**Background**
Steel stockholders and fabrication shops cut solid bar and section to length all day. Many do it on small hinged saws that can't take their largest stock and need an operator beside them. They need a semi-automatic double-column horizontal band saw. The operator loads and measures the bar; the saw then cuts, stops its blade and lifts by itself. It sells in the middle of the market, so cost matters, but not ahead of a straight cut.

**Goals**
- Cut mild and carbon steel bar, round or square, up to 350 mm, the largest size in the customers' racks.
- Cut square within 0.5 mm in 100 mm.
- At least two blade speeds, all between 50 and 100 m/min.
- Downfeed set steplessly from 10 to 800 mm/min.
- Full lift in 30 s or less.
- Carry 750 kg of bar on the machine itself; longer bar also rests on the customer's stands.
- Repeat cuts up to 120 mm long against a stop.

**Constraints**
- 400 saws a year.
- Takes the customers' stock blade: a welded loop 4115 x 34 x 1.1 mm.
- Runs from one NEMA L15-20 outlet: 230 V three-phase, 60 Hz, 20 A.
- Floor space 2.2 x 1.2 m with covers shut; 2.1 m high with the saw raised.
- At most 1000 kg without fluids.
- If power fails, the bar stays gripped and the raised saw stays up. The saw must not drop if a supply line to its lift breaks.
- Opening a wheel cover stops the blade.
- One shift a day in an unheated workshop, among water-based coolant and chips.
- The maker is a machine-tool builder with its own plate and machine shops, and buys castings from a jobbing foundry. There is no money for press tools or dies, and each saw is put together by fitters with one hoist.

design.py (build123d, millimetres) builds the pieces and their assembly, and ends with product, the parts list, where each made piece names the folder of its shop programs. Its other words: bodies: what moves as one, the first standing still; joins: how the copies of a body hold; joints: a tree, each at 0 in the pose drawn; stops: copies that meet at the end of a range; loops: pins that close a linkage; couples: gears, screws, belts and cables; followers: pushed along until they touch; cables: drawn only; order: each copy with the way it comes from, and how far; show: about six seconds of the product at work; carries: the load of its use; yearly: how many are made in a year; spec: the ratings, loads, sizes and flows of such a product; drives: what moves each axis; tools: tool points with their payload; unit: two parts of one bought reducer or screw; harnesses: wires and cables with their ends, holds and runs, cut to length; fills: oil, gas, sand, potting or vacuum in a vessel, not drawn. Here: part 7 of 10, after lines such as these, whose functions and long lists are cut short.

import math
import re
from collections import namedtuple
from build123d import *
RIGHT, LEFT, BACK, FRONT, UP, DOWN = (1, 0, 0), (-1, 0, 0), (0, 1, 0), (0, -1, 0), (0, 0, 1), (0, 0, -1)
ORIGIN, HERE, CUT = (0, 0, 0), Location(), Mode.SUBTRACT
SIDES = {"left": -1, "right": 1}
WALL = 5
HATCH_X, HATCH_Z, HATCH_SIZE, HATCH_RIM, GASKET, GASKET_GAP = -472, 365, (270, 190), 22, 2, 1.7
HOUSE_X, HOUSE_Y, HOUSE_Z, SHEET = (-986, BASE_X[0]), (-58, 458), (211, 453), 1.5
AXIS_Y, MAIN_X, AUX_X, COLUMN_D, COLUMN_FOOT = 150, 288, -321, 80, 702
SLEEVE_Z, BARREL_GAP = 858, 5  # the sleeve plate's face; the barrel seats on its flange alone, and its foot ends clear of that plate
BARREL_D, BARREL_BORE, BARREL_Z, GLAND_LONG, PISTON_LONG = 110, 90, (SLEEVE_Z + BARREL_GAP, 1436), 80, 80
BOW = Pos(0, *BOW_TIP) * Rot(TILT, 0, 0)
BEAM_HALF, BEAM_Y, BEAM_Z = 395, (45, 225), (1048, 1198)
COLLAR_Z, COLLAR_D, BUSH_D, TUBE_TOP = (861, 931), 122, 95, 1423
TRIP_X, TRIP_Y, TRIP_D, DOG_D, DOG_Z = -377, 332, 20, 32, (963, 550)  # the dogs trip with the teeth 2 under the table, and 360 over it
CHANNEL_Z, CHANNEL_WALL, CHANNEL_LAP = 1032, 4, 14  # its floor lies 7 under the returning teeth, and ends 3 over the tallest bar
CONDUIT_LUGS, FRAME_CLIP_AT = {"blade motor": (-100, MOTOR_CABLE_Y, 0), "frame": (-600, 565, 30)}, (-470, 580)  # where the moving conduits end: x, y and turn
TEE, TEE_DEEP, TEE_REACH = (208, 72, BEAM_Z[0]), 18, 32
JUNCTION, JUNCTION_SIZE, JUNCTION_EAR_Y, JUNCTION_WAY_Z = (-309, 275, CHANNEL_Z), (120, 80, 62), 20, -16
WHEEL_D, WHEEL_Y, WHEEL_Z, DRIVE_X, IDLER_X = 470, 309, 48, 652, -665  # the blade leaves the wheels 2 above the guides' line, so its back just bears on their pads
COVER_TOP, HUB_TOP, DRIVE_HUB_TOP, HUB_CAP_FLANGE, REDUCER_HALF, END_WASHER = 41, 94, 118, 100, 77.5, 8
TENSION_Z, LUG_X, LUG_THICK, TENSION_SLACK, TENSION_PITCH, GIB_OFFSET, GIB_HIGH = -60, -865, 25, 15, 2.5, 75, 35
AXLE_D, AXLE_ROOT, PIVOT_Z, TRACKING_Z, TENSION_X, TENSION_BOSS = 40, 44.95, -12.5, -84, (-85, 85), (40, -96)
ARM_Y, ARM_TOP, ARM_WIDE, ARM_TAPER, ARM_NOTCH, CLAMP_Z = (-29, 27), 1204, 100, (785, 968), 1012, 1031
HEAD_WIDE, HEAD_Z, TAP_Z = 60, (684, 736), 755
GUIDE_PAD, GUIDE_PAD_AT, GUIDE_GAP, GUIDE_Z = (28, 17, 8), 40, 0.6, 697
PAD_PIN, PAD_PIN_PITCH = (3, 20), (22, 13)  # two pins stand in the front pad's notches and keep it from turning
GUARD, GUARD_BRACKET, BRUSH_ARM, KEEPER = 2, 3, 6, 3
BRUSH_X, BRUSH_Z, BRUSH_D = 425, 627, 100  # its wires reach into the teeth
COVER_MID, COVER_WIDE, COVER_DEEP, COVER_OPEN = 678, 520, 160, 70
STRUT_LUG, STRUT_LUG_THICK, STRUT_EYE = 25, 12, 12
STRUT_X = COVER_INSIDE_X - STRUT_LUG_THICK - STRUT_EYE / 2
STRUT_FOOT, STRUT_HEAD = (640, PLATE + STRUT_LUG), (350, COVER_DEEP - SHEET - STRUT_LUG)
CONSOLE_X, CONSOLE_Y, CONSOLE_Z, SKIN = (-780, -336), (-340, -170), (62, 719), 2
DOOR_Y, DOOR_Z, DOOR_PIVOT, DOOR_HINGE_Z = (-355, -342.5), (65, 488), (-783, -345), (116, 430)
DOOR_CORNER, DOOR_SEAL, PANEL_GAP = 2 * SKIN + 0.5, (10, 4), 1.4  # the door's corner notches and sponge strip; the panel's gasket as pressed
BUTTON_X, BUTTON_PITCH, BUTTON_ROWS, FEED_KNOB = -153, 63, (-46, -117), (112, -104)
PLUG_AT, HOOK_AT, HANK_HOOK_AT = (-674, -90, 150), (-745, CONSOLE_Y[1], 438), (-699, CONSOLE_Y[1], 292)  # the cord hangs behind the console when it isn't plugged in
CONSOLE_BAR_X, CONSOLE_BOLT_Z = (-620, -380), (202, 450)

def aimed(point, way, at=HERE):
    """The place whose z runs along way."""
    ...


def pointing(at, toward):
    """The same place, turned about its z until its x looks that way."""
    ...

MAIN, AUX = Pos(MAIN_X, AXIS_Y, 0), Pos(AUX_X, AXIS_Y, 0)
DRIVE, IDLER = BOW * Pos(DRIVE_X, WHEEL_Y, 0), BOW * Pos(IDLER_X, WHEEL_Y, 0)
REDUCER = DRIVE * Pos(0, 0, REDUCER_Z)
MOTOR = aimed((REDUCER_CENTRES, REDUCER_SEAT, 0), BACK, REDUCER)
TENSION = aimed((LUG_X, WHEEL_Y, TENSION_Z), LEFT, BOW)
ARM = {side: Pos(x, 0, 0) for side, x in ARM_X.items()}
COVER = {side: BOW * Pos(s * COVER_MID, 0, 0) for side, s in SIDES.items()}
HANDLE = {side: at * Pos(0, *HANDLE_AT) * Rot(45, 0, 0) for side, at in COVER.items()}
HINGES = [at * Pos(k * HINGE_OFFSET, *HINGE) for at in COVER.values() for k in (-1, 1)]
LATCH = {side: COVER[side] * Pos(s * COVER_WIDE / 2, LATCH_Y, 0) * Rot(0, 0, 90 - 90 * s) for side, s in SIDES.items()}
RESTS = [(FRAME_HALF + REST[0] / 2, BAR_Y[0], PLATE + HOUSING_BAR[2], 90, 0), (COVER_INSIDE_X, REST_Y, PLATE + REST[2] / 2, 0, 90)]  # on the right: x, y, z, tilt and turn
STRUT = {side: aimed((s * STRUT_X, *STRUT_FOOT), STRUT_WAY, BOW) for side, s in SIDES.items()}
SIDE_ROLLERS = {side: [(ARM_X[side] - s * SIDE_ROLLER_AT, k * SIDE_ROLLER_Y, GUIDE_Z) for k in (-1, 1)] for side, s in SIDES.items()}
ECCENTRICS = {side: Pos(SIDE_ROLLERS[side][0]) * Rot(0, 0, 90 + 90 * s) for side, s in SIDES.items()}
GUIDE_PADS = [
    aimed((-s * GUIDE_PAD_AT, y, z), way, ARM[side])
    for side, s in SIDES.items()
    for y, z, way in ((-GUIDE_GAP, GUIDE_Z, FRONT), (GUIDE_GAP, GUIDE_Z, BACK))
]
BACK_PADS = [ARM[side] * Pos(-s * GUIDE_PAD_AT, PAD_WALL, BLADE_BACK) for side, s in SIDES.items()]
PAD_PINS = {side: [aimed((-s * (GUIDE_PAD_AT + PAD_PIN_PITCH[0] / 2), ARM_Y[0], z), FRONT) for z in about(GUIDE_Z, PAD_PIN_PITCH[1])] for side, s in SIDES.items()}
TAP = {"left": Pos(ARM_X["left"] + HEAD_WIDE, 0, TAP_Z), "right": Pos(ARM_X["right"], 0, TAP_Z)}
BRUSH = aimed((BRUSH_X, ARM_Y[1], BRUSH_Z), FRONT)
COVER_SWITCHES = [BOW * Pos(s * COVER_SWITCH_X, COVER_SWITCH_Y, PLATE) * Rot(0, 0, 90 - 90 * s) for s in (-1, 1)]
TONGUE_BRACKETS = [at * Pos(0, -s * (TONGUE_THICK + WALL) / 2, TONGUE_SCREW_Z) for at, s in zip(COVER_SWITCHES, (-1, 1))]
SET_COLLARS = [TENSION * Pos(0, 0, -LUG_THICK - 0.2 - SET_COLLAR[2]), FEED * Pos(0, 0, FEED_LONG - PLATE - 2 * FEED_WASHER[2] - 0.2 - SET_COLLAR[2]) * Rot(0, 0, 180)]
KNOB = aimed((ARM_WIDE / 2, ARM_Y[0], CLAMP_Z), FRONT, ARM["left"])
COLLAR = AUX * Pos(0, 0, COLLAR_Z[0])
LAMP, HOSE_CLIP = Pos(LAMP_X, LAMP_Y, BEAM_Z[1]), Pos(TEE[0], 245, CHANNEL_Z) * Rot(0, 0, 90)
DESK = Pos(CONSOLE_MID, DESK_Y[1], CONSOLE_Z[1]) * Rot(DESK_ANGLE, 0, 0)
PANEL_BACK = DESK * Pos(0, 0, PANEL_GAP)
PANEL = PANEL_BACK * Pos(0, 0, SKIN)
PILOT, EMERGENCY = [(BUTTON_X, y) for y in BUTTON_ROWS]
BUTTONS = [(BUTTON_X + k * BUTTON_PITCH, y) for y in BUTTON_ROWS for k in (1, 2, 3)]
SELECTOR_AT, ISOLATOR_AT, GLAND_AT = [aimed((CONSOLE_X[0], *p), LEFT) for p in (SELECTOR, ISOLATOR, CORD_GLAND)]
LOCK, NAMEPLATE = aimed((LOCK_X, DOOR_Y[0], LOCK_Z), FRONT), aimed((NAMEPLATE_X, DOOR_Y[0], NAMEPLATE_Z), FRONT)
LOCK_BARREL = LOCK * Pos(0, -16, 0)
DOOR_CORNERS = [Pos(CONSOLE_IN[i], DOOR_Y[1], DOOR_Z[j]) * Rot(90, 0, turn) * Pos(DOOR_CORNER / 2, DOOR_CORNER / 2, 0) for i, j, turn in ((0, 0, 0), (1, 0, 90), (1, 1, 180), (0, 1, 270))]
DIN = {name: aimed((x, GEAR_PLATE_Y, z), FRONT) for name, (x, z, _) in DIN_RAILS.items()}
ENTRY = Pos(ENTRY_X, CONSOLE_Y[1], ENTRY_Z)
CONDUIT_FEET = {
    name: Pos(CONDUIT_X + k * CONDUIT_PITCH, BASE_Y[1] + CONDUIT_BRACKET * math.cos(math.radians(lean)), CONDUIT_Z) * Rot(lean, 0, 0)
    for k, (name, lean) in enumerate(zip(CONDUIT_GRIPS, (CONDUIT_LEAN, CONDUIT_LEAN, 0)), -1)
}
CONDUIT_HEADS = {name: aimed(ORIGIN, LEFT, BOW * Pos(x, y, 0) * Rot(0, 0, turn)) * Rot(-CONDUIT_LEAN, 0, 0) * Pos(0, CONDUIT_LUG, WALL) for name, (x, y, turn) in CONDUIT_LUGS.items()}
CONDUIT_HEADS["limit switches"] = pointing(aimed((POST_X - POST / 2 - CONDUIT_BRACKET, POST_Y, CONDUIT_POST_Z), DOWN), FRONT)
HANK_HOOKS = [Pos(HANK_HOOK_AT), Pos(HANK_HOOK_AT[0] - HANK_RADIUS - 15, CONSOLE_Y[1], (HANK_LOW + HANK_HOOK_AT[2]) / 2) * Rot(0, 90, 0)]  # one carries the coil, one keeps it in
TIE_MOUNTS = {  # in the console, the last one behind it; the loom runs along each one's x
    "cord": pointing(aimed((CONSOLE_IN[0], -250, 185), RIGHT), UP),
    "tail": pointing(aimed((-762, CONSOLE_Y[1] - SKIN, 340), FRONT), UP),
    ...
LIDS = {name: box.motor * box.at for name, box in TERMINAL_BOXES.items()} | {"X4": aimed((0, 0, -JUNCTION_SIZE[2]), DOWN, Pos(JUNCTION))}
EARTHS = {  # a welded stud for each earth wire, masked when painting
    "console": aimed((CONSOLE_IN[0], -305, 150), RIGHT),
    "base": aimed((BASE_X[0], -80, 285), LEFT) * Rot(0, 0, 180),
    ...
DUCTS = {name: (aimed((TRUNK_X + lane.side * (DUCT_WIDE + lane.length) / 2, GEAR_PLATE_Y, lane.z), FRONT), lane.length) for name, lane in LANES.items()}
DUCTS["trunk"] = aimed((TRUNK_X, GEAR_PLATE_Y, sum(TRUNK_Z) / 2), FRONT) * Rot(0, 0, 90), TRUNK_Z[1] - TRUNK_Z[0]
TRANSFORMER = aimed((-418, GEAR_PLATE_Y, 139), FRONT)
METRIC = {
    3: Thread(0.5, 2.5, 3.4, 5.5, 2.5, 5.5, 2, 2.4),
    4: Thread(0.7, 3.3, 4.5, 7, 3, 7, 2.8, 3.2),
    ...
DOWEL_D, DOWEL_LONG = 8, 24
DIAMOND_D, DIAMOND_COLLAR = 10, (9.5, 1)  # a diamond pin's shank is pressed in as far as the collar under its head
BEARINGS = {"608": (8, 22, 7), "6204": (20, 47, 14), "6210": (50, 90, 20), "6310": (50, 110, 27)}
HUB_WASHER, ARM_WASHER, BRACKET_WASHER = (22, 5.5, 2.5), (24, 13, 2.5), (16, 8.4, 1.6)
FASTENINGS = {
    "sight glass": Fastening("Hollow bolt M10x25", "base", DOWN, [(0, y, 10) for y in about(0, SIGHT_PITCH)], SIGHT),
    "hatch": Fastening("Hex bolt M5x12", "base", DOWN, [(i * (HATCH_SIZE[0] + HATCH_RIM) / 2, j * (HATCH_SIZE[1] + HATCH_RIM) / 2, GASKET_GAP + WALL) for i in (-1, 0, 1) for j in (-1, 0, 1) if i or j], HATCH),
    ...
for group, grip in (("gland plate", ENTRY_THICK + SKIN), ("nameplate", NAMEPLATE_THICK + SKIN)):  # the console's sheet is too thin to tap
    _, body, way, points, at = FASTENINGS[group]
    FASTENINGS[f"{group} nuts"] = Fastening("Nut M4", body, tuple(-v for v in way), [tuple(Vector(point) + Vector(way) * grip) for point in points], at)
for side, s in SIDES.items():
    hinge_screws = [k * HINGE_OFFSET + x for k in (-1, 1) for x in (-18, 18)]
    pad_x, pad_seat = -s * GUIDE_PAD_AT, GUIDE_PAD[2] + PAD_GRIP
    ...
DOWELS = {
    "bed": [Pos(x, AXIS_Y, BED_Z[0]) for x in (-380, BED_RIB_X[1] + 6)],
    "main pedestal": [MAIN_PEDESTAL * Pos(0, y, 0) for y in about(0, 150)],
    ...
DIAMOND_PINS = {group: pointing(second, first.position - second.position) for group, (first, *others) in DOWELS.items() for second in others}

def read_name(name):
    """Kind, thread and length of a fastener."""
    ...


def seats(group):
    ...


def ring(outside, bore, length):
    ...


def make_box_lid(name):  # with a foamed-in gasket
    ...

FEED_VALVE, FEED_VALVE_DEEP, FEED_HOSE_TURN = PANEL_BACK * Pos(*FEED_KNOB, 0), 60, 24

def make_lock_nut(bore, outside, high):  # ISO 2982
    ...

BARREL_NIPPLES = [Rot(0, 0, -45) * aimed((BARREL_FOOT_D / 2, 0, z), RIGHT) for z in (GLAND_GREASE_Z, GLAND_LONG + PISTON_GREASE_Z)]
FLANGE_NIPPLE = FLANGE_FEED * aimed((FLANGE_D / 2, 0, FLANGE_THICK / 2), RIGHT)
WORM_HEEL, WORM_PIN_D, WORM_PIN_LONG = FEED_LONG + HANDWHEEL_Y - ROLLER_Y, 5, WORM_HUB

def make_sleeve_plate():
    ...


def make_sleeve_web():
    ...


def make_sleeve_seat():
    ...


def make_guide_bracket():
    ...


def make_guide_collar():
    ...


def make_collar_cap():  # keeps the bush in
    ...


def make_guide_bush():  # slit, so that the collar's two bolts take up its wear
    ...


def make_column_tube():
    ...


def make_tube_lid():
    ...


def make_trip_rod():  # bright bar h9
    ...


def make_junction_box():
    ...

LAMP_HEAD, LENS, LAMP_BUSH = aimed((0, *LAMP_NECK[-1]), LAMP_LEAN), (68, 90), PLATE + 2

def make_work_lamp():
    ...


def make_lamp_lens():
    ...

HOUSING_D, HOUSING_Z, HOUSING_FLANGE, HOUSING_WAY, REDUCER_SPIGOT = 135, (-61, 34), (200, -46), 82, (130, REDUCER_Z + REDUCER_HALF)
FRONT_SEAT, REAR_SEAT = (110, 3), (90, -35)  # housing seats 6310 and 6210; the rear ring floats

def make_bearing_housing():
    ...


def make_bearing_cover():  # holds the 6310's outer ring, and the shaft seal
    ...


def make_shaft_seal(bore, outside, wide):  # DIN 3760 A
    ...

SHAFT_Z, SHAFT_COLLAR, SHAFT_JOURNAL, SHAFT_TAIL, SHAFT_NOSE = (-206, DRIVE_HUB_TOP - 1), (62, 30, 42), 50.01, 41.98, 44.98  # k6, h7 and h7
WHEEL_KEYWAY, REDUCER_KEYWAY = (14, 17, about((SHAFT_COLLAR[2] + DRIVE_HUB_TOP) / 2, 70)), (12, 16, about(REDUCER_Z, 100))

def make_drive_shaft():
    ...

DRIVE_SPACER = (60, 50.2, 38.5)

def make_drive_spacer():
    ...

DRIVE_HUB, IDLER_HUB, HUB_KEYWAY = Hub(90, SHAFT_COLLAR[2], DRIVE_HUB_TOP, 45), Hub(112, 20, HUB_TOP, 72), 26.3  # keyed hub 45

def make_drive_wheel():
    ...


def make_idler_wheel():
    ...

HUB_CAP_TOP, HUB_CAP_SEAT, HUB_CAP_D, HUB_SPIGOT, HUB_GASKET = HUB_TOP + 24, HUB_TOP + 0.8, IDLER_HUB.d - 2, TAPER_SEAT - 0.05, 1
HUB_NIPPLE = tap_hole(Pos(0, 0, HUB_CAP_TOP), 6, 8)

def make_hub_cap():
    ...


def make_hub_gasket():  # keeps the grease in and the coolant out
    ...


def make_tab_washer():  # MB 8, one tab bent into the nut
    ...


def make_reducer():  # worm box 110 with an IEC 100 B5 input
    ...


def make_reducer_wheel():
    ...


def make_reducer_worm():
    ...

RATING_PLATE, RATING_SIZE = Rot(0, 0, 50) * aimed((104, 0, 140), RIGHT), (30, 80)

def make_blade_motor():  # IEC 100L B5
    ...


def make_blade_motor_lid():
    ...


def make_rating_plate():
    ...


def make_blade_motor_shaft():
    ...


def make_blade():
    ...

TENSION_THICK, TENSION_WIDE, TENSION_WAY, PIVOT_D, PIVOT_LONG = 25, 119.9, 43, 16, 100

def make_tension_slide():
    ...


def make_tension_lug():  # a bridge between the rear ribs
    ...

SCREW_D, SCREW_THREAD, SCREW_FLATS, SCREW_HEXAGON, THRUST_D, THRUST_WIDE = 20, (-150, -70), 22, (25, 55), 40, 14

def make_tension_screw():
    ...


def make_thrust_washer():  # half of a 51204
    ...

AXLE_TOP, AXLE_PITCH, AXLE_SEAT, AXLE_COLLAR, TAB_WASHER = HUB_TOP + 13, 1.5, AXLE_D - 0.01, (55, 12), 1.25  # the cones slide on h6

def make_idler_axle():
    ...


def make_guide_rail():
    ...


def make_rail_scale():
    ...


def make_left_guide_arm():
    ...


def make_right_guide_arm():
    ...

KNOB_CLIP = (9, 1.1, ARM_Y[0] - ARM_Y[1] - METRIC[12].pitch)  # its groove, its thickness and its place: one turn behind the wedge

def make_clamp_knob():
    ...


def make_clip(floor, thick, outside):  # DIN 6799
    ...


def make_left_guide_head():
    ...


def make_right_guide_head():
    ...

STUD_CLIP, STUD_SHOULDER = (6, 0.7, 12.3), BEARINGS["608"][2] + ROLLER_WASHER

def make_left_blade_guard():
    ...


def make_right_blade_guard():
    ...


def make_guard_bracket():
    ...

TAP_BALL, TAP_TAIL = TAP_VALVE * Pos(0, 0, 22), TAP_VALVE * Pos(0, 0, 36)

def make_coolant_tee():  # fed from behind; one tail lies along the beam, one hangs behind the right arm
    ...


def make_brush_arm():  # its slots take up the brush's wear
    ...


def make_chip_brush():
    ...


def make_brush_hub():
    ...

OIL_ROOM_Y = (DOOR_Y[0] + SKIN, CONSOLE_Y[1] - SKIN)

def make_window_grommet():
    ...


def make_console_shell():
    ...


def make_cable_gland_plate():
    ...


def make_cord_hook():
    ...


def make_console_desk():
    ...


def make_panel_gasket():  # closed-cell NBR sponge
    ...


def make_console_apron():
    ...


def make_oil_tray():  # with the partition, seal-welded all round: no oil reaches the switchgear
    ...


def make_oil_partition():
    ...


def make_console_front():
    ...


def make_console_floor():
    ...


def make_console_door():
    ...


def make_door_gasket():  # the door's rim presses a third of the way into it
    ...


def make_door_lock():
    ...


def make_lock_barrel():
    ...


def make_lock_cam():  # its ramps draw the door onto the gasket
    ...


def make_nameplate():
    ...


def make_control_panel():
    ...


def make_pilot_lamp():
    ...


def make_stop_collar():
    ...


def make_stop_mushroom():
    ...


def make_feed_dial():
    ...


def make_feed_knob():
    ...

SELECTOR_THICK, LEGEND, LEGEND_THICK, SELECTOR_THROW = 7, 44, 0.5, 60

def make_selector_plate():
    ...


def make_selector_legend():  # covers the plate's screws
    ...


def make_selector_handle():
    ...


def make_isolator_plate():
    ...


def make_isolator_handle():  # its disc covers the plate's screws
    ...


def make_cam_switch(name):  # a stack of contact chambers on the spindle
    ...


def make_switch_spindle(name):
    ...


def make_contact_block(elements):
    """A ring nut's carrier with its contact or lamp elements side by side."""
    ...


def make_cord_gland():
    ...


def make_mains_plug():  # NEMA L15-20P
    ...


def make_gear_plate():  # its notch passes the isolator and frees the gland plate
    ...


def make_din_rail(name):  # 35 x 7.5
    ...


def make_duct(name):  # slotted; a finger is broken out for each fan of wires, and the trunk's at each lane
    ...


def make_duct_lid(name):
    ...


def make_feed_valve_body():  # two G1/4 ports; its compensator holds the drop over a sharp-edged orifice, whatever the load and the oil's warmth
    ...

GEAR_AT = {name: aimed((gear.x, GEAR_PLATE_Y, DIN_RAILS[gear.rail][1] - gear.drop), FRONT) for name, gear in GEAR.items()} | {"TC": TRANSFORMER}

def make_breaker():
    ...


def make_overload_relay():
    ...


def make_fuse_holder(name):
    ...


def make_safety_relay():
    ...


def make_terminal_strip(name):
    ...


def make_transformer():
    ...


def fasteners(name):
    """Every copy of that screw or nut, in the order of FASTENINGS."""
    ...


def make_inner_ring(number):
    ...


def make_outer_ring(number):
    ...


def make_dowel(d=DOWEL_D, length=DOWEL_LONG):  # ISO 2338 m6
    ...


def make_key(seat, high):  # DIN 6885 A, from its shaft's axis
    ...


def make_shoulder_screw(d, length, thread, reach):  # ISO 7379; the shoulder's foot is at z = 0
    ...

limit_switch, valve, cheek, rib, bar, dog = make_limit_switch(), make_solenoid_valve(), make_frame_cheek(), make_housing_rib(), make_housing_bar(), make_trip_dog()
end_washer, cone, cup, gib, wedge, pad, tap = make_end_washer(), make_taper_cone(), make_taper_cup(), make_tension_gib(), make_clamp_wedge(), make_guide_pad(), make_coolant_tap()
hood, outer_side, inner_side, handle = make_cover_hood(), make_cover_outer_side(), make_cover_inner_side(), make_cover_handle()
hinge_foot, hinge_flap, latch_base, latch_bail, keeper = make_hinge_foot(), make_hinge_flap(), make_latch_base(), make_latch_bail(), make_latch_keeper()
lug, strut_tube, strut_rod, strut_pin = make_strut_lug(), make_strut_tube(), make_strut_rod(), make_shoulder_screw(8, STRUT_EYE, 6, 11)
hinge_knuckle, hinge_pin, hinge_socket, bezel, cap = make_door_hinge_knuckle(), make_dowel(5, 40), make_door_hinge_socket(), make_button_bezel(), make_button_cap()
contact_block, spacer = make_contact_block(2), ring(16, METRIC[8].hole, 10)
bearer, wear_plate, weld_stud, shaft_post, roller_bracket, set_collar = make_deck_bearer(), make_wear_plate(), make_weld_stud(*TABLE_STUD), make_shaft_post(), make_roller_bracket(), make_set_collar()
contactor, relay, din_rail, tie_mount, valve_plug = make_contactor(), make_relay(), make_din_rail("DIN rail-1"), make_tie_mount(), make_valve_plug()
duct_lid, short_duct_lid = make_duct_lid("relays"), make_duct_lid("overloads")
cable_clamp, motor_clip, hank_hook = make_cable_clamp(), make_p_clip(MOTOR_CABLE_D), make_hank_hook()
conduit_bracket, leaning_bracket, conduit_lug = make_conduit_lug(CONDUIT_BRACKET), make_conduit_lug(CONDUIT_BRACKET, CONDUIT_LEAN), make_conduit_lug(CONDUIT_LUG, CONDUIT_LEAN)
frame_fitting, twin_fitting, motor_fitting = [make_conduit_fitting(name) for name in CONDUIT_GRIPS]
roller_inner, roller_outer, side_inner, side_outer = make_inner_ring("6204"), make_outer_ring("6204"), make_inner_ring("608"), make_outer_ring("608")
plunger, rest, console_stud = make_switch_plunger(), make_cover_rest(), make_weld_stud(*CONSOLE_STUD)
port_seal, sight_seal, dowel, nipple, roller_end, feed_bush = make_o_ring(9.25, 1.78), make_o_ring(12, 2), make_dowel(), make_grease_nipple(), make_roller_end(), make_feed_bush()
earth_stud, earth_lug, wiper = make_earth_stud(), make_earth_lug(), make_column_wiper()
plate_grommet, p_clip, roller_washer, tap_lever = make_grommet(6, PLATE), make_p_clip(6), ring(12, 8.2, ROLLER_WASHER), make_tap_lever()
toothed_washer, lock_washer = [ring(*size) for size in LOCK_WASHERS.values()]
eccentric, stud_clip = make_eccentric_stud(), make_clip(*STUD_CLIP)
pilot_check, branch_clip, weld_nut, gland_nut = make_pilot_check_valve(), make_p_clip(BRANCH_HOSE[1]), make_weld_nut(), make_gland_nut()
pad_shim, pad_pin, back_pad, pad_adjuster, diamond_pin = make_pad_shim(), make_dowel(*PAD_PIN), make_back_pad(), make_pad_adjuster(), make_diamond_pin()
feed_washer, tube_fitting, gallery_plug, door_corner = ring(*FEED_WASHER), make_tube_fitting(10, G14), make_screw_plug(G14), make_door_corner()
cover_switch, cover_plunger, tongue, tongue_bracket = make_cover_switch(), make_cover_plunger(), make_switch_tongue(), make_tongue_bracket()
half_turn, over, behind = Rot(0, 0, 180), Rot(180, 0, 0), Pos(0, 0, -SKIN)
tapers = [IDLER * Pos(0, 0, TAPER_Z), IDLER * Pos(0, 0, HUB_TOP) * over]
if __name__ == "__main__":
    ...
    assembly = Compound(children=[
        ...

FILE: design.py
        *[at * cover_switch for at in COVER_SWITCHES],  # Cover switch
        *[at * cover_plunger for at in COVER_SWITCHES],  # Cover plunger
        MAIN * Pos(0, 0, SLEEVE_Z) * make_sleeve_plate(),  # Sleeve plate-1
        Pos(MAIN_X, BEAM_Y[1], SLEEVE_Z) * make_sleeve_web(),  # Sleeve web-1
        MAIN * Pos(0, 0, SLEEVE_Z) * make_sleeve_seat(),  # Sleeve seat-1
        COLLAR * make_guide_bracket(),  # Guide bracket-1
        COLLAR * make_guide_collar(),  # Guide collar-1
        COLLAR * make_guide_bush(),  # Guide bush-1
        COLLAR * make_collar_cap(),  # Collar cap-1
        AUX * Pos(0, 0, BEAM_Z[1]) * make_column_tube(),  # Column tube-1
        AUX * Pos(0, 0, TUBE_TOP - GUARD) * make_tube_lid(),  # Tube lid-1
        Pos(TRIP_X, TRIP_Y, CHANNEL_Z) * over * make_trip_rod(),  # Trip rod-1
        *[Pos(TRIP_X, TRIP_Y, z) * dog for z in DOG_Z],  # Trip dog
        Pos(JUNCTION) * make_junction_box(),  # Junction box-1
        LIDS["X4"] * make_box_lid("X4"),  # Junction box lid-1
        LAMP * make_work_lamp(),  # Work lamp-1
        LAMP * LAMP_HEAD * Pos(0, 0, LENS[1]) * make_lamp_lens(),  # Lamp lens-1
        DRIVE * make_bearing_housing(),  # Bearing housing-1
        DRIVE * make_drive_shaft(),  # Drive shaft-1
        DRIVE * Pos(0, 0, FRONT_SEAT[1]) * make_inner_ring("6310"),  # Front bearing inner-1
        DRIVE * Pos(0, 0, FRONT_SEAT[1]) * make_outer_ring("6310"),  # Front bearing outer-1
        DRIVE * Pos(0, 0, FRONT_SEAT[1] - DRIVE_SPACER[2]) * make_drive_spacer(),  # Drive spacer-1
        DRIVE * Pos(0, 0, REDUCER_SPIGOT[1]) * make_inner_ring("6210"),  # Rear bearing inner-1
        DRIVE * Pos(0, 0, REDUCER_SPIGOT[1]) * make_outer_ring("6210"),  # Rear bearing outer-1
        DRIVE * make_key(WHEEL_KEYWAY, 9),  # Wheel key-1
        DRIVE * make_key(REDUCER_KEYWAY, 8),  # Reducer key-1
        *[at * end_washer for at in (DRIVE * Pos(0, 0, DRIVE_HUB.top), REDUCER * Pos(0, 0, -REDUCER_HALF - END_WASHER))],  # End washer
        *[seats(end)[0] * over * lock_washer for end in ("drive wheel", "drive shaft")],  # Lock washer
        DRIVE * make_bearing_cover(),  # Bearing cover-1
        DRIVE * Pos(0, 0, COVER_TOP) * over * make_shaft_seal(SHAFT_COLLAR[0], 80, 7),  # Drive seal-1
        IDLER * Pos(0, 0, IDLER_HUB.low + 1.5) * make_shaft_seal(AXLE_COLLAR[0], 80, 8),  # Idler seal-1
        IDLER * Pos(0, 0, HUB_TOP) * make_tab_washer(),  # Tab washer-1
        IDLER * Pos(0, 0, HUB_TOP + TAB_WASHER) * make_lock_nut(AXLE_D, 58, 9),  # Axle nut-1
        IDLER * Pos(0, 0, (HUB_TOP + HUB_CAP_SEAT - HUB_GASKET) / 2) * make_hub_gasket(),  # Hub gasket-1
        IDLER * make_hub_cap(),  # Hub cap-1
        IDLER * HUB_NIPPLE.at * nipple,  # Grease nipple-4
        MAIN * Pos(0, 0, BARREL_Z[0]) * BARREL_NIPPLES[0] * nipple,  # Grease nipple-5
        MAIN * Pos(0, 0, BARREL_Z[0]) * BARREL_NIPPLES[1] * nipple,  # Grease nipple-6
        MAIN * Pos(0, 0, BEAM_Z[1]) * FLANGE_NIPPLE * nipple,  # Grease nipple-7
        aimed((0, -PIVOT_LONG / 2, PIVOT_Z), BACK, IDLER) * make_dowel(PIVOT_D, PIVOT_LONG),  # Axle pin-1
        DRIVE * Rot(0, 0, 90) * make_drive_wheel(),  # Drive wheel-1
        REDUCER * make_reducer(),  # Reducer-1
        REDUCER * make_reducer_wheel(),  # Reducer wheel-1
        MOTOR * make_reducer_worm(),  # Reducer worm-1
        MOTOR * make_blade_motor(),  # Blade motor-1
        LIDS["M1"] * make_blade_motor_lid(),  # Blade motor lid-1
        MOTOR * RATING_PLATE * make_rating_plate(),  # Rating plate-1
        MOTOR * make_blade_motor_shaft(),  # Blade motor shaft-1
        HERE * make_blade(),  # Blade-1
        IDLER * make_idler_wheel(),  # Idler wheel-1
        *[at * cone for at in tapers],  # Taper cone
        *[at * cup for at in tapers],  # Taper cup
        IDLER * make_idler_axle(),  # Idler axle-1
        IDLER * make_tension_slide(),  # Tension slide-1
        *[IDLER * turn * Pos(0, GIB_OFFSET, 0) * gib for turn in (HERE, half_turn)],  # Tension gib
        BOW * Pos(LUG_X, WHEEL_Y, 0) * make_tension_lug(),  # Tension lug-1
        TENSION * make_tension_screw(),  # Tension screw-1
        TENSION * make_thrust_washer(),  # Thrust bearing seat-1
        TENSION * Pos(0, 0, THRUST_WIDE / 2) * make_thrust_washer(),  # Thrust bearing race-1
        *[at * set_collar for at in SET_COLLARS],  # Set collar
        HERE * make_guide_rail(),  # Guide rail-1
        HERE * make_rail_scale(),  # Rail scale-1
        ARM["left"] * make_left_guide_arm(),  # Left guide arm-1
        ARM["right"] * make_right_guide_arm(),  # Right guide arm-1
        *[ARM[side] * Pos(-s * ARM_WIDE / 2, 0, 0) * wedge for side, s in SIDES.items()],  # Clamp wedge
        seats("fixed arm")[0] * over * ring(*ARM_WASHER),  # Arm washer-1
        seats("guard bracket")[0] * over * ring(*BRACKET_WASHER),  # Bracket washer-1
        KNOB * make_clamp_knob(),  # Clamp knob-1
        pointing(KNOB, UP) * Pos(0, 0, KNOB_CLIP[2] - KNOB_CLIP[1]) * make_clip(*KNOB_CLIP[:2], 18.5),  # Knob clip-1
        ARM["left"] * make_left_guide_head(),  # Left guide head-1
        ARM["right"] * make_right_guide_head(),  # Right guide head-1
        *[at * pad for at in GUIDE_PADS],  # Guide pad
        *[at * back_pad for at in BACK_PADS],  # Back pad
        *[at * Pos(0, 0, GUIDE_PAD[2]) * pad_adjuster for at in GUIDE_PADS[::2]],  # Pad adjuster
        *[at * Pos(0, 0, GUIDE_PAD[2]) * pad_shim for at in GUIDE_PADS[1::2]],  # Pad shim
        *[ARM[side] * at * Pos(0, 0, -3.5) * over * pad_pin for side in SIDES for at in PAD_PINS[side]],  # Pad pin
        *[Pos(rear) * Pos(0, 0, BEARINGS["608"][2]) * roller_washer for _, rear in SIDE_ROLLERS.values()],  # Roller washer
        *[at * eccentric for at in ECCENTRICS.values()],  # Eccentric stud
        *[at * over * stud_clip for at in ECCENTRICS.values()],  # Stud clip
        *[Pos(point) * side_inner for side in SIDES for point in SIDE_ROLLERS[side]],  # Side roller inner
        *[Pos(point) * side_outer for side in SIDES for point in SIDE_ROLLERS[side]],  # Side roller outer
        ARM["left"] * make_left_blade_guard(),  # Left blade guard-1
        ARM["right"] * make_right_blade_guard(),  # Right blade guard-1
        ARM["left"] * Pos(0, 0, HEAD_Z[1]) * make_guard_bracket(),  # Guard bracket-1
        *[at * tap for at in TAP.values()],  # Coolant tap
        *[at * TAP_BALL * tap_lever for at in TAP.values()],  # Tap lever
        Pos(TEE) * make_coolant_tee(),  # Coolant tee-1
        Pos(BRUSH_X, ARM_Y[1], BRUSH_Z) * make_brush_arm(),  # Brush arm-1
        BRUSH * make_chip_brush(),  # Chip brush-1
        BRUSH * make_brush_hub(),  # Brush hub-1
        BRUSH * make_shoulder_screw(10, 30, 8, 13),  # Brush pin-1
        *[at * hood for at in COVER.values()],  # Cover hood
        *[COVER[side] * Pos(s * (COVER_WIDE - SHEET) / 2, 0, 0) * outer_side for side, s in SIDES.items()],  # Cover outer side
        *[COVER[side] * Pos(-s * (COVER_WIDE - SHEET) / 2, 0, 0) * inner_side for side, s in SIDES.items()],  # Cover inner side
        *[at * tongue for at in COVER_SWITCHES],  # Switch tongue
        *[at * tongue_bracket for at in TONGUE_BRACKETS],  # Tongue bracket
        *[at * handle for at in HANDLE.values()],  # Cover handle
        *[at * hinge_foot for at in HINGES],  # Hinge foot
        *[at * hinge_flap for at in HINGES],  # Hinge flap
        *[at * latch_base for at in LATCH.values()],  # Latch base
        *[at * latch_bail for at in LATCH.values()],  # Latch bail
        *[at * keeper for at in LATCH.values()],  # Latch keeper
        *[BOW * Pos(s * x, y, z) * Rot(tilt, 0, s * turn) * rest for x, y, z, tilt, turn in RESTS for s in (-1, 1)],  # Cover rest
        *[BOW * Pos(s * (STRUT_X + k * (STRUT_EYE + STRUT_LUG_THICK) / 2), *end) * turn * lug for end, turn, k in ((STRUT_FOOT, HERE, -1), (STRUT_HEAD, over, 1)) for s in (-1, 1)],  # Strut lug
        *[at * strut_tube for at in STRUT.values()],  # Strut tube
        *[at * strut_rod for at in STRUT.values()],  # Strut rod
        *[aimed((s * (STRUT_X + k * STRUT_EYE / 2), *end), (-s * k, 0, 0), BOW) * strut_pin for end, k in ((STRUT_FOOT, -1), (STRUT_HEAD, 1)) for s in (-1, 1)],  # Strut pin
        HERE * make_console_shell(),  # Console shell-1
        HERE * make_console_desk(),  # Console desk-1
        HERE * make_console_apron(),  # Console apron-1
        HERE * make_oil_tray(),  # Oil tray-1
        HERE * make_oil_partition(),  # Oil partition-1
        *[seat * Pos(0, 0, -2 * SKIN - PANEL_GAP) * over * weld_nut for seat in seats("panel")],  # Weld nut
        HERE * make_console_front(),  # Console front-1
        HERE * make_console_floor(),  # Console floor-1
        HERE * make_console_door(),  # Console door-1
        *[at * door_corner for at in DOOR_CORNERS],  # Door corner
        HERE * make_door_gasket(),  # Door gasket-1
        *[Pos(*DOOR_PIVOT, z) * hinge_knuckle for z in DOOR_HINGE_Z],  # Door hinge knuckle
        *[Pos(*DOOR_PIVOT, z - 24) * hinge_pin for z in DOOR_HINGE_Z],  # Door hinge pin
        *[Pos(*DOOR_PIVOT, z) * hinge_socket for z in DOOR_HINGE_Z],  # Door hinge socket
        LOCK * make_door_lock(),  # Door lock-1
        LOCK_BARREL * make_lock_barrel(),  # Lock barrel-1
        LOCK_BARREL * Pos(0, 0, -20.2) * make_lock_cam(),  # Lock cam-1
        NAMEPLATE * make_nameplate(),  # Nameplate-1
        DESK * Pos(0, 0, (PANEL_GAP - GASKET) / 2) * make_panel_gasket(),  # Panel gasket-1
        PANEL_BACK * make_control_panel(),  # Control panel-1
        *[PANEL * Pos(*point, 0) * bezel for point in BUTTONS],  # Button bezel
        *[PANEL * Pos(*point, 0) * cap for point in BUTTONS],  # Button cap
        PANEL * Pos(*PILOT, 0) * make_pilot_lamp(),  # Pilot lamp-1
        PANEL * Pos(*EMERGENCY, 0) * make_stop_collar(),  # Emergency stop collar-1
        PANEL * Pos(*EMERGENCY, 0) * make_stop_mushroom(),  # Emergency stop button-1
        *[PANEL_BACK * Pos(*point, 0) * contact_block for point in BUTTONS],  # Contact block
        PANEL_BACK * Pos(*PILOT, 0) * make_contact_block(1),  # Lamp block-1
        PANEL_BACK * Pos(*EMERGENCY, 0) * make_contact_block(2),  # Emergency stop contacts-1
        PANEL * Pos(*FEED_KNOB, 0) * make_feed_dial(),  # Feed valve cartridge-1
        PANEL * Pos(*FEED_KNOB, 0) * make_feed_knob(),  # Feed knob-1
        FEED_VALVE * make_feed_valve_body(),  # Feed valve body-1
        Pos(0, OIL_ROOM_Y[1], 0) * make_window_grommet(),  # Window grommet-1
        SELECTOR_AT * make_selector_plate(),  # Selector plate-1
        SELECTOR_AT * Pos(0, 0, SELECTOR_THICK) * half_turn * make_selector_legend(),  # Selector legend-1
        SELECTOR_AT * make_selector_handle(),  # Selector handle-1
        SELECTOR_AT * behind * make_cam_switch("selector"),  # Selector switch-1
        SELECTOR_AT * make_switch_spindle("selector"),  # Selector spindle-1
        ISOLATOR_AT * make_isolator_plate(),  # Isolator plate-1
        ISOLATOR_AT * make_isolator_handle(),  # Isolator handle-1
        ISOLATOR_AT * behind * make_cam_switch("isolator"),  # Isolator switch-1
        ISOLATOR_AT * make_switch_spindle("isolator"),  # Isolator spindle-1
        GLAND_AT * make_cord_gland(),  # Cord gland-1
        *[at * gland_nut for at in (GLAND_AT * behind, *[end * Pos(0, 0, -WALL) for end in (*CONDUIT_FEET.values(), *CONDUIT_HEADS.values())])],  # Gland nut
        *[at * conduit_bracket for at in (CONDUIT_FEET["blade motor"], CONDUIT_HEADS["limit switches"])],  # Conduit bracket
        *[CONDUIT_FEET[name] * leaning_bracket for name in ("frame", "limit switches")],  # Leaning conduit bracket
        *[CONDUIT_HEADS[name] * Pos(0, 0, -WALL) * Rot(0, 180, 0) * conduit_lug for name in CONDUIT_LUGS],  # Conduit lug
        *[ends["blade motor"] * motor_fitting for ends in (CONDUIT_FEET, CONDUIT_HEADS)],  # Conduit fitting
        *[ends["frame"] * frame_fitting for ends in (CONDUIT_FEET, CONDUIT_HEADS)],  # Control conduit fitting
        *[ends["limit switches"] * twin_fitting for ends in (CONDUIT_FEET, CONDUIT_HEADS)],  # Twin conduit fitting
        *[at * tie_mount for at in TIE_MOUNTS.values()],  # Tie mount
        Pos(PLUG_AT) * make_mains_plug(),  # Mains plug-1
        HERE * make_gear_plate(),  # Gear plate-1

        *[aimed((x, CONSOLE_Y[1] - SKIN, z), FRONT) * spacer for x in CONSOLE_BAR_X for z in CONSOLE_BOLT_Z],  # Plate spacer
        *[DIN[f"DIN rail-{k}"] * din_rail for k in (1, 2)],  # DIN rail
        DIN["Upper DIN rail-1"] * make_din_rail("Upper DIN rail-1"),  # Upper DIN rail-1
        DIN["Short DIN rail-1"] * make_din_rail("Short DIN rail-1"),  # Short DIN rail-1
        DIN["Stub DIN rail-1"] * make_din_rail("Stub DIN rail-1"),  # Stub DIN rail-1
        ENTRY * make_cable_gland_plate(),  # Cable gland plate-1
        Pos(HOOK_AT) * make_cord_hook(),  # Cord hook-1
        *[at * hank_hook for at in HANK_HOOKS],  # Hank hook
        *[at * earth_stud for at in EARTHS.values()],  # Earth stud
        *[at * Pos(0, 0, 2) * earth_lug for at in EARTHS.values()],  # Earth lug
        *[at * Pos(0, 0, 3) * toothed_washer for at in EARTHS.values()],  # Toothed washer
        GEAR_AT["QF1"] * make_breaker(),  # Breaker-1
        GEAR_AT["QF2"] * make_breaker(),  # Pump breaker-1
        *[GEAR_AT[f"KM{k}"] * contactor for k in (1, 2, 3)],  # Contactor
        *[GEAR_AT[f"KA{k}"] * relay for k in (1, 2, 3)],  # Relay
        GEAR_AT["FR1"] * make_overload_relay(),  # Overload relay-1
        GEAR_AT["FR2"] * make_overload_relay(),  # Pump overload relay-1
        GEAR_AT["FR3"] * make_overload_relay(),  # Coolant overload relay-1
        GEAR_AT["FU1"] * make_fuse_holder("FU1"),  # Fuse holder-1
        GEAR_AT["FU2"] * make_fuse_holder("FU2"),  # Coolant fuse holder-1
        GEAR_AT["KS"] * make_safety_relay(),  # Safety relay-1
        GEAR_AT["X0"] * make_terminal_strip("X0"),  # Earth terminal strip-1
        GEAR_AT["X1"] * make_terminal_strip("X1"),  # Terminal strip-1
        GEAR_AT["X2"] * make_terminal_strip("X2"),  # Control terminal strip-1
        DUCTS["terminals"][0] * make_duct("terminals"),  # Wiring duct-1
        DUCTS["relays"][0] * make_duct("relays"),  # Lower wiring duct-1
        DUCTS["field"][0] * make_duct("field"),  # Upper wiring duct-1
        DUCTS["overloads"][0] * make_duct("overloads"),  # Short wiring duct-1
        DUCTS["contactors"][0] * make_duct("contactors"),  # Top wiring duct-1
        DUCTS["fuses"][0] * make_duct("fuses"),  # Stub wiring duct-1
        DUCTS["trunk"][0] * make_duct("trunk"),  # Upright wiring duct-1
        *[DUCTS[name][0] * duct_lid for name in ("relays", "terminals")],  # Duct lid
        DUCTS["field"][0] * make_duct_lid("field"),  # Upper duct lid-1
        *[DUCTS[name][0] * short_duct_lid for name in ("overloads", "contactors")],  # Short duct lid
        DUCTS["fuses"][0] * make_duct_lid("fuses"),  # Stub duct lid-1
        DUCTS["trunk"][0] * make_duct_lid("trunk"),  # Upright duct lid-1
        TRANSFORMER * make_transformer(),  # Transformer-1
        *fasteners("Button screw M8x20"),  # Button screw M8x20
        *fasteners("Cap screw M4x12"),  # Cap screw M4x12
        *fasteners("Cap screw M4x35"),  # Cap screw M4x35
        *fasteners("Cap screw M5x12"),  # Cap screw M5x12
        *fasteners("Cap screw M5x16"),  # Cap screw M5x16
        *fasteners("Cap screw M5x20"),  # Cap screw M5x20
        *fasteners("Cap screw M5x25"),  # Cap screw M5x25
        *fasteners("Cap screw M5x90"),  # Cap screw M5x90
        *fasteners("Cap screw M6x12"),  # Cap screw M6x12
        *fasteners("Cap screw M6x16"),  # Cap screw M6x16
        *fasteners("Cap screw M6x20"),  # Cap screw M6x20
        *fasteners("Cap screw M6x35"),  # Cap screw M6x35
        *fasteners("Cap screw M8x30"),  # Cap screw M8x30
        *fasteners("Cap screw M10x30"),  # Cap screw M10x30
        *fasteners("Cap screw M10x40"),  # Cap screw M10x40
        *fasteners("Cap screw M10x45"),  # Cap screw M10x45
        *fasteners("Cap screw M10x65"),  # Cap screw M10x65
        *fasteners("Cap screw M12x30"),  # Cap screw M12x30
        *fasteners("Cap screw M12x45"),  # Cap screw M12x45
        *fasteners("Cap screw M12x50"),  # Cap screw M12x50
        *fasteners("Cap screw M16x40"),  # Cap screw M16x40
        *fasteners("Countersunk screw M6x16"),  # Countersunk screw M6x16
        *fasteners("Hex bolt M5x12"),  # Hex bolt M5x12
        *fasteners("Hex bolt M8x16"),  # Hex bolt M8x16
        *fasteners("Hex bolt M8x25"),  # Hex bolt M8x25
        *fasteners("Hex bolt M10x30"),  # Hex bolt M10x30
        *fasteners("Hex bolt M12x35"),  # Hex bolt M12x35
        *fasteners("Hex bolt M12x45"),  # Hex bolt M12x45
        *fasteners("Hex bolt M12x50"),  # Hex bolt M12x50
        *fasteners("Hex bolt M12x80"),  # Hex bolt M12x80
        *fasteners("Hex bolt M16x40"),  # Hex bolt M16x40
        *fasteners("Hollow bolt M10x25"),  # Hollow bolt M10x25
        *fasteners("Nut M4"),  # Nut M4
        *fasteners("Nut M5"),  # Nut M5
        *fasteners("Nut M6"),  # Nut M6
        *fasteners("Nut M8"),  # Nut M8
        *fasteners("Nut M12"),  # Nut M12
        *fasteners("Pan screw M3x35"),  # Pan screw M3x35
        *fasteners("Pan screw M4x6"),  # Pan screw M4x6
        *fasteners("Pan screw M4x8"),  # Pan screw M4x8
        *fasteners("Pan screw M4x10"),  # Pan screw M4x10
        *fasteners("Pan screw M4x12"),  # Pan screw M4x12
        *fasteners("Pan screw M5x10"),  # Pan screw M5x10
        *fasteners("Pan screw M5x8"),  # Pan screw M5x8
        *fasteners("Set screw M6x6"),  # Set screw M6x6
    ])


GREY, WHITE, YELLOW, BLACK, STEEL = "#4b4c4e paint", "#e8e8e8 paint", "#f2a51c paint", "black plastic", "steel"
S235, DC01, C45, IRON, DUCTILE, BRONZE = "mild steel S235", "steel DC01", "steel C45", "cast iron", "ductile iron", "bronze CuSn12"
SLOPE, OUTWARD = tuple(Plane(BOW).y_dir), tuple(Plane(BOW).z_dir)
DESK_UP = tuple(Plane(DESK).z_dir)


def against(way):
    return tuple(-v for v in way)


def one(*names):
    return [f"{name}-1" for name in names]


def some(name, *numbers):
    return [f"{name}-{k}" for k in numbers]


def every(name, count):
    return some(name, *range(1, count + 1))


def screws(group):
    """The copies that make up a fastening."""
    name, groups = FASTENINGS[group].name, list(FASTENINGS)
    before = sum(len(FASTENINGS[g].points) for g in groups[: groups.index(group)] if FASTENINGS[g].name == name)
    return some(name, *range(before + 1, before + len(FASTENINGS[group].points) + 1))


def dowels(group):
    """The round dowel of a joint face, and its diamond pin."""
    return [f"{name}-{list(groups).index(group) + 1}" for name, groups in (("Dowel", DOWELS), ("Diamond pin", DIAMOND_PINS)) if group in groups]


def made(material, finish, *names):
    return {name: {"folder": name.lower().replace(" ", "_"), "material": material, "finish": finish} for name in names}


def bought(what, *parts):
    """The parts of one bought unit: name, finish, material, grams."""
    return {name: {"bought": what, "finish": finish, "material": material, "grams": grams} for name, finish, material, grams in parts}


def fastener_finish(name):
    painted = name in [FASTENINGS[group].name for group in ("collar cap", "reducer", "motor", "M1 lid")]
    return WHITE if painted else "zinc steel" if name.startswith(("Pan", "Hollow", "Nut M12", "Hex bolt M16")) else "blackened steel"


def thread(male, d, pitch, start, end):
    start, end = [(0, 0, p) if isinstance(p, (int, float)) else tuple(p) for p in (start, end)]
    return [{"male": male, "d": d, "pitch": pitch, "from": start, "to": end}]


def threads_in(*holes):
    return [t for hole in holes if hole.tap for t in thread(False, hole.tap, hole.pitch, hole.at.position, (hole.at * Pos(0, 0, -hole.tap_depth)).position)]


def threads_for(group, at, grip):
    """The tapped holes of a piece, which begin grip under the screws' heads."""
    _, d, length = read_name(FASTENINGS[group].name)
    ends = [[(at.inverse() * seat * Pos(0, 0, -z)).position for z in (grip, length + 2)] for seat in seats(group)]
    return [t for start, end in ends for t in thread(False, d, METRIC[d].pitch, start, end)]


PIECES = {
    **made(S235, GREY, "Base foot", "Base floor", "Front wall", "Lip end", "Rear wall", "Left wall", "Right wall", "Tank wall", "Baffle", "Weir", "Chip trough", "Trough back", "Deck"),
    **made(S235, GREY, "Left bed pad", "Right bed pad", "Console bar", "Shaft post", "Switch post", "Switch plate", "Pump shelf", "Shelf bar", "Shelf gusset", "Brush arm", "Trip rod"),
    **made(S235, GREY, "Sight glass pad", "Drain socket", "Deck socket", "Filler neck", "Tank hatch", "Cord hook", "Deck bearer", "Pump bracket", "Gear guard", "Door corner"),
    **made(S235, GREY, "Conduit bracket", "Leaning conduit bracket", "Cable rod", "Hank hook", "Rear arm"),
    **made(S235, WHITE, "Conduit lug"),
    **made("acetal (POM)", BLACK, "Cable clamp"),
    **made(S235, "zinc steel", "Suction pipe", "Pressure pipe", "Return pipe", "Dip pipe", "Release pipe"),
    **made("rubber NBR", "black rubber", "Hatch gasket", "Hub gasket"),
    **made("foam", "black rubber", "Panel gasket"),
    **made(DC01, GREY, "Access cover", "Pump cover", "Pump cover side", "Console shell", "Console desk", "Console apron", "Console front", "Console floor", "Console door", "Oil tray", "Oil partition"),
    **made("cast iron GJL-300", GREY, "Bed"),
    **made(DUCTILE, GREY, "Vise slide", "Moving jaw", "Roller bracket"),
    **made(IRON, GREY, "Outfeed table", "Fixed jaw", "Auxiliary pedestal", "Main pedestal", "Stop arm"),
    **made(IRON, "#8d8f91 paint", "Drive wheel", "Idler wheel"),
    **made(DUCTILE, YELLOW, "Left guide arm", "Right guide arm"),  # the wedges put their backs in tension
    **made(DUCTILE, WHITE, "Tension slide"),
    **made(C45, "chrome", "Auxiliary column", "Main column"),
    **made(S235, STEEL, "Infeed roller", "Roller end", "Rear roller", "Rear roller end"),
    **made("structural steel S355", STEEL, "Roller shaft", "Table plate"),
    **made("wear steel 450 HB", STEEL, "Wear plate"),
    **made(C45, STEEL, "Drive shaft", "Idler axle", "Guide rail", "Manifold"),
    **made(C45, GREY, "Feed shaft"),
    **made(C45, WHITE, "Barrel cap", "Tension gib"),
    **made(C45, YELLOW, "Clamp wedge", "Left guide head", "Right guide head", "Pad adjuster"),
    **made(C45, "blackened steel", "Rear axle", "Stop rod", "Tension screw", "Drive spacer", "End washer", "Trip dog", "Set collar", "Feed worm", "Bearing cover", "Hub cap", "Eccentric stud"),
    **made(BRONZE, "bronze", "Lift piston", "Lift gland", "Guide bush", "Worm wheel"),
    **made("structural steel S355", WHITE, "Lift barrel", "Barrel flange", "Bearing housing"),
    **made(S235, WHITE, "Beam front", "Beam back", "Beam top", "Beam floor", "Frame cheek", "Return channel", "Left wheel plate", "Right wheel plate", "Housing rib", "Housing bar", "Sleeve plate", "Sleeve seat"),
    **made(S235, WHITE, "Guide bracket", "Guide collar", "Collar cap", "Column tube", "Tension lug", "Strut lug", "Cover rest", "Tongue bracket", "Sleeve web", "Cheek web", "Channel rib", "Housing knee", "Rear rib"),
    **made(DC01, WHITE, "Return guard", "Tube lid", "Cover hood", "Cover outer side", "Cover inner side"),
    **made(DC01, YELLOW, "Left blade guard", "Right blade guard", "Guard bracket"),
    **made("galvanised steel DX51D", "zinc steel", "Gear plate", "Latch keeper"),
    **made("aluminium 5052-H32", "aluminium", "Rail scale", "Control panel", "Nameplate"),
    **made("stainless steel 304", "stainless steel", "Pad shim", "Chip screen"),
    **bought("level gauge, 80 between its bolts", ("Sight glass", "aluminium", "aluminium", 110), ("Sight glass pane", "clear", "PC", 2)),
    **bought("plunger limit switch IP67 24 V 3 A, one break and one make contact, with four-pin M12 connector", ("Limit switch", BLACK, "PA6", 75), ("Switch plunger", STEEL, "steel", 17)),
    **bought("tongue interlock switch IP67 24 V 3 A, two break contacts, positive opening, with potted lead 4 x 0.75", ("Cover switch", BLACK, "PA6", 85), ("Cover plunger", STEEL, "steel", 4)),
    **bought("straight tongue for interlock switch", ("Switch tongue", "stainless steel", "stainless steel 304", 20)),
    **bought("immersion coolant pump 230 V three-phase 40 W, 12 l/min, 150 deep, with inlet screen", ("Coolant pump", GREY, "aluminium", 2900)),
    **bought("ribbed plug for square tube 60 x 5", ("Post plug", BLACK, "LDPE", 20)),
    **bought("motor IEC 80 B34 230 V three-phase 550 W 1700 rpm", ("Oil motor", GREY, "aluminium", 9600), ("Oil motor shaft", STEEL, "steel", 310)),
    **bought("gear pump 4 cm3 with bell housing for IEC 80 B14", ("Oil pump", "aluminium", "aluminium", 2600), ("Oil pump shaft", STEEL, "steel", 300)),
    **bought("solenoid valve NG6 4/3 24 V 30 W", ("Solenoid valve", "blackened steel", "steel", 1840)),
    **bought("valve plug EN 175301-803 form A, IP65, with rectifier, varistor and moulded lead 2 x 0.75", ("Valve plug", BLACK, "PA6", 30)),
    **bought("terminal box lid 106 x 106 with gasket", ("Blade motor lid", WHITE, "aluminium", 250)),
    **bought("terminal box lid 84 x 84 with gasket", ("Oil motor lid", GREY, "aluminium", 56)),
    **bought("terminal box lid 70 x 56 with gasket", ("Coolant pump lid", GREY, "aluminium", 31)),
    **bought("cartridge relief valve size 08, set to 35 bar", ("Relief valve", "zinc steel", "steel", 135)),
    **bought("pressure gauge 40, 60 bar, G1/4", ("Pressure gauge", "stainless steel", "stainless steel", 120)),
    **bought("hydraulic cylinder 63/28 x 355, front flange", ("Vise cylinder", GREY, "steel", 9000), ("Vise rod", "chrome", "steel", 3300)),
    **bought("hose elbow G1/4", ("Hose elbow", "brass", "steel", 90)),
    **bought("swivel elbow G1/4 with tail and ferrule for 10 x 15 hose", ("Coolant elbow", "blackened steel", "steel", 55)),
    **bought("hose tail G1/4 with ferrule for 10 x 15 hose", ("Coolant tail", "brass", "brass", 28)),
    **bought("hose end G1/4, straight", ("Hose end", "brass", "steel", 75)),
    **bought("banjo fitting G1/4 with hollow bolt and bonded seals", ("Banjo fitting", "zinc steel", "steel", 120)),
    **bought("banjo fitting G1/4 with bonded seals and a G1/4 port in its hollow bolt", ("Ported banjo fitting", "zinc steel", "steel", 135)),
    **bought("pressure switch G1/4, 24 V 4 A, closes at 25 bar, with potted lead 2 x 0.75", ("Pressure switch", "zinc steel", "steel", 90)),
    **bought("adapter G1/4 with hose burst valve", ("Port adapter", "zinc steel", "steel", 75)),
    **bought("cutting ring fitting 15L, G1/2", ("Suction fitting", "zinc steel", "steel", 110)),
    **bought("cutting ring fitting 10L, G1/4", ("Pressure fitting", "zinc steel", "steel", 50)),
    **bought("cutting ring elbow 10L, G1/4", ("Tube elbow", "zinc steel", "steel", 75)),
    **bought("screw DIN 908 G1/2 with sealing edge", ("Drain screw", "zinc steel", "steel", 45)),
    **bought("screw DIN 908 G1/4 with sealing edge", ("Gallery screw", "zinc steel", "steel", 16)),
    **bought("suction strainer G1/2, 125 micron", ("Suction strainer", "stainless steel", "stainless steel 304", 130)),
    **bought("in-tank return filter G1/4, 10 micron, 15 l/min, with 1.7 bar bypass", ("Return filter", "zinc steel", "steel", 220)),
    **bought("filler cap G3/4 with breather and dipstick", ("Filler cap", BLACK, "PA6", 70)),
    **bought("pilot-operated check valve, NG6 sandwich", ("Pilot check valve", "blackened steel", "steel", 1000)),
    **bought("grommet 15 for a hole of 23 in 5 plate", ("Hose grommet", "black rubber", "rubber NBR", 4)),
    **bought("grommet 10 for a hole of 16 in 5 plate", ("Pipe grommet", "black rubber", "rubber NBR", 2)),
    **bought("grommet 7 for a hole of 13 in 5 plate", ("Cable grommet", "black rubber", "rubber NBR", 2)),
    **bought("edge grommet strip for 1.5 sheet, 220 long", ("Edge grommet", "black rubber", "rubber NBR", 5)),
    **bought("edge grommet strip for 2 sheet, 140 long", ("Window grommet", "black rubber", "rubber NBR", 4)),
    **bought("cable clip 7, one screw", ("Cable clip", "zinc steel", "steel", 3)),
    **bought("cable clip 12, one screw", ("Motor cable clip", "zinc steel", "steel", 5)),
    **bought("cable clip 9, one screw", ("Frame cable clip", "zinc steel", "steel", 4)),
    **bought("self-adhesive cable tie mount 20 x 20", ("Tie mount", "white plastic", "PA6", 1)),
    **bought("way wiper strip 18 x 192, steel-backed", ("Way wiper", "black rubber", "rubber NBR", 35)),
    **bought("grease nipple DIN 71412 M6", ("Grease nipple", "zinc steel", "steel", 4)),
    **bought("sintered bronze breather M5", ("Breather", "brass", "brass", 3)),
    **bought("wrapped bronze bush 20x23x10", ("Feed bush", "bronze", "bronze", 9)),
    **bought("sintered bronze thrust washer 20 x 32 x 2", ("Feed thrust washer", "bronze", "bronze", 7)),
    **bought("earth weld stud M6 with collar", ("Earth stud", "copper", S235, 4)),
    **bought("weld stud M6x16", ("Weld stud", STEEL, S235, 3)),
    **bought("weld stud M8x25", ("Console stud", STEEL, S235, 9)),
    **bought("crimped ring terminal DIN 46234 M6, for 2.5 to 6 mm2", ("Earth lug", "tin", "copper", 2)),
    **bought("toothed lock washer DIN 6798 A M6", ("Toothed washer", "zinc steel", "spring steel", 0.3)),
    **bought("pair of wedge lock washers DIN 25201 M16", ("Lock washer", "zinc steel", "steel", 7)),
    **bought("cable gland plate for a 36 x 112 cut-out, twelve ways with cord grips", ("Cable gland plate", BLACK, "PA6", 30)),
    "Dowel": {"bought": f"ISO2338 {DOWEL_D}x{DOWEL_LONG}"},
    **bought(f"diamond locating pin {DIAMOND_D} x {DOWEL_LONG}, hardened and ground, shank {DOWEL_D} p6, head d7", ("Diamond pin", STEEL, "steel", 9)),
    "Arm washer": {"bought": "ISO7089 M12", "finish": "zinc steel"},
    "Bracket washer": {"bought": "ISO7089 M8", "finish": YELLOW},
    "Valve seal": {"bought": "ORING 9.25x1.78", "material": "rubber NBR"},
    "Sight glass seal": {"bought": "ORING 12x2", "material": "rubber NBR"},
    **bought("piston U-cup 90 x 80 x 8", ("Piston seal", "blue rubber", "rubber PU", 9)),
    **bought("rod wiper 80 x 88 x 5", ("Column wiper", "blue rubber", "rubber PU", 5)),
    "Piston O-ring": {"bought": "ORING 50x3", "material": "rubber NBR"},
    "Cap seal": {"bought": "ORING 97x2", "material": "rubber NBR"},
    **bought("lock nut KM 9", ("Piston nut", STEEL, "steel", 120)),
    **bought("lock nut KM 8", ("Axle nut", STEEL, "steel", 85)),
    **bought("tab washer MB 8", ("Tab washer", STEEL, "steel", 12)),
    **bought("bleed screw M6 with cone seat", ("Bleed screw", "blackened steel", "steel", 6)),
    **bought("radial shaft seal 62 x 80 x 7", ("Drive seal", "black rubber", "rubber NBR", 12)),
    **bought("radial shaft seal 55 x 80 x 8", ("Idler seal", "black rubber", "rubber NBR", 15)),
    "Knob clip": {"bought": f"DIN6799 {KNOB_CLIP[0]}"},
    "Stud clip": {"bought": f"DIN6799 {STUD_CLIP[0]}"},
    **bought("shim washer 8 x 12 x 2", ("Roller washer", STEEL, "steel", 1)),
    **bought("cable clip 6, one screw", ("Switch cable clip", "zinc steel", "steel", 3)),
    **bought("grommet 7 for a hole of 13 in 8 plate", ("Beam grommet", "black rubber", "rubber NBR", 2)),
    **bought("hose clip 12, one screw", ("Branch hose clip", "zinc steel", "steel", 5)),
    **bought("hose clip 15, one screw", ("Hose clip", "zinc steel", "steel", 6)),
    **bought("grommet 6 for a hole of 12 in 10 plate", ("Plate grommet", "black rubber", "rubber NBR", 2)),
    "Axle pin": {"bought": f"ISO2338 {PIVOT_D}x{PIVOT_LONG}"},
    "Worm pin": {"bought": f"ISO2338 {WORM_PIN_D}x{WORM_PIN_LONG}"},
    "Pad pin": {"bought": "ISO2338 {}x{}".format(*PAD_PIN)},
    **bought("spoked handwheel 125 with grip, keyed bore 14", ("Handwheel", BLACK, "bakelite", 260)),
    **bought("shaft end washer 22 x 5.5 x 2.5", ("Hub washer", "zinc steel", "steel", 7)),
    **bought("key DIN 6885 5x5x20", ("Feed key", STEEL, "steel", 4)),
    **bought("key DIN 6885 6x6x28", ("Roller key", STEEL, "steel", 8)),
    **bought("key DIN 6885 14x9x70", ("Wheel key", STEEL, "steel", 66)),
    **bought("key DIN 6885 12x8x100", ("Reducer key", STEEL, "steel", 73)),
    **bought("junction box IP65 120 x 80 x 65 with eleven terminals, two bridges and five cable glands", ("Junction box", "grey plastic", "ABS", 270)),
    **bought("junction box lid 120 x 80 with gasket", ("Junction box lid", "grey plastic", "ABS", 30)),
    **bought("gooseneck machine lamp LED 24 V 6 W, with lead 2 x 0.75", ("Work lamp", "#38383a plastic", "ABS", 620), ("Lamp lens", "clear", "glass", 27)),
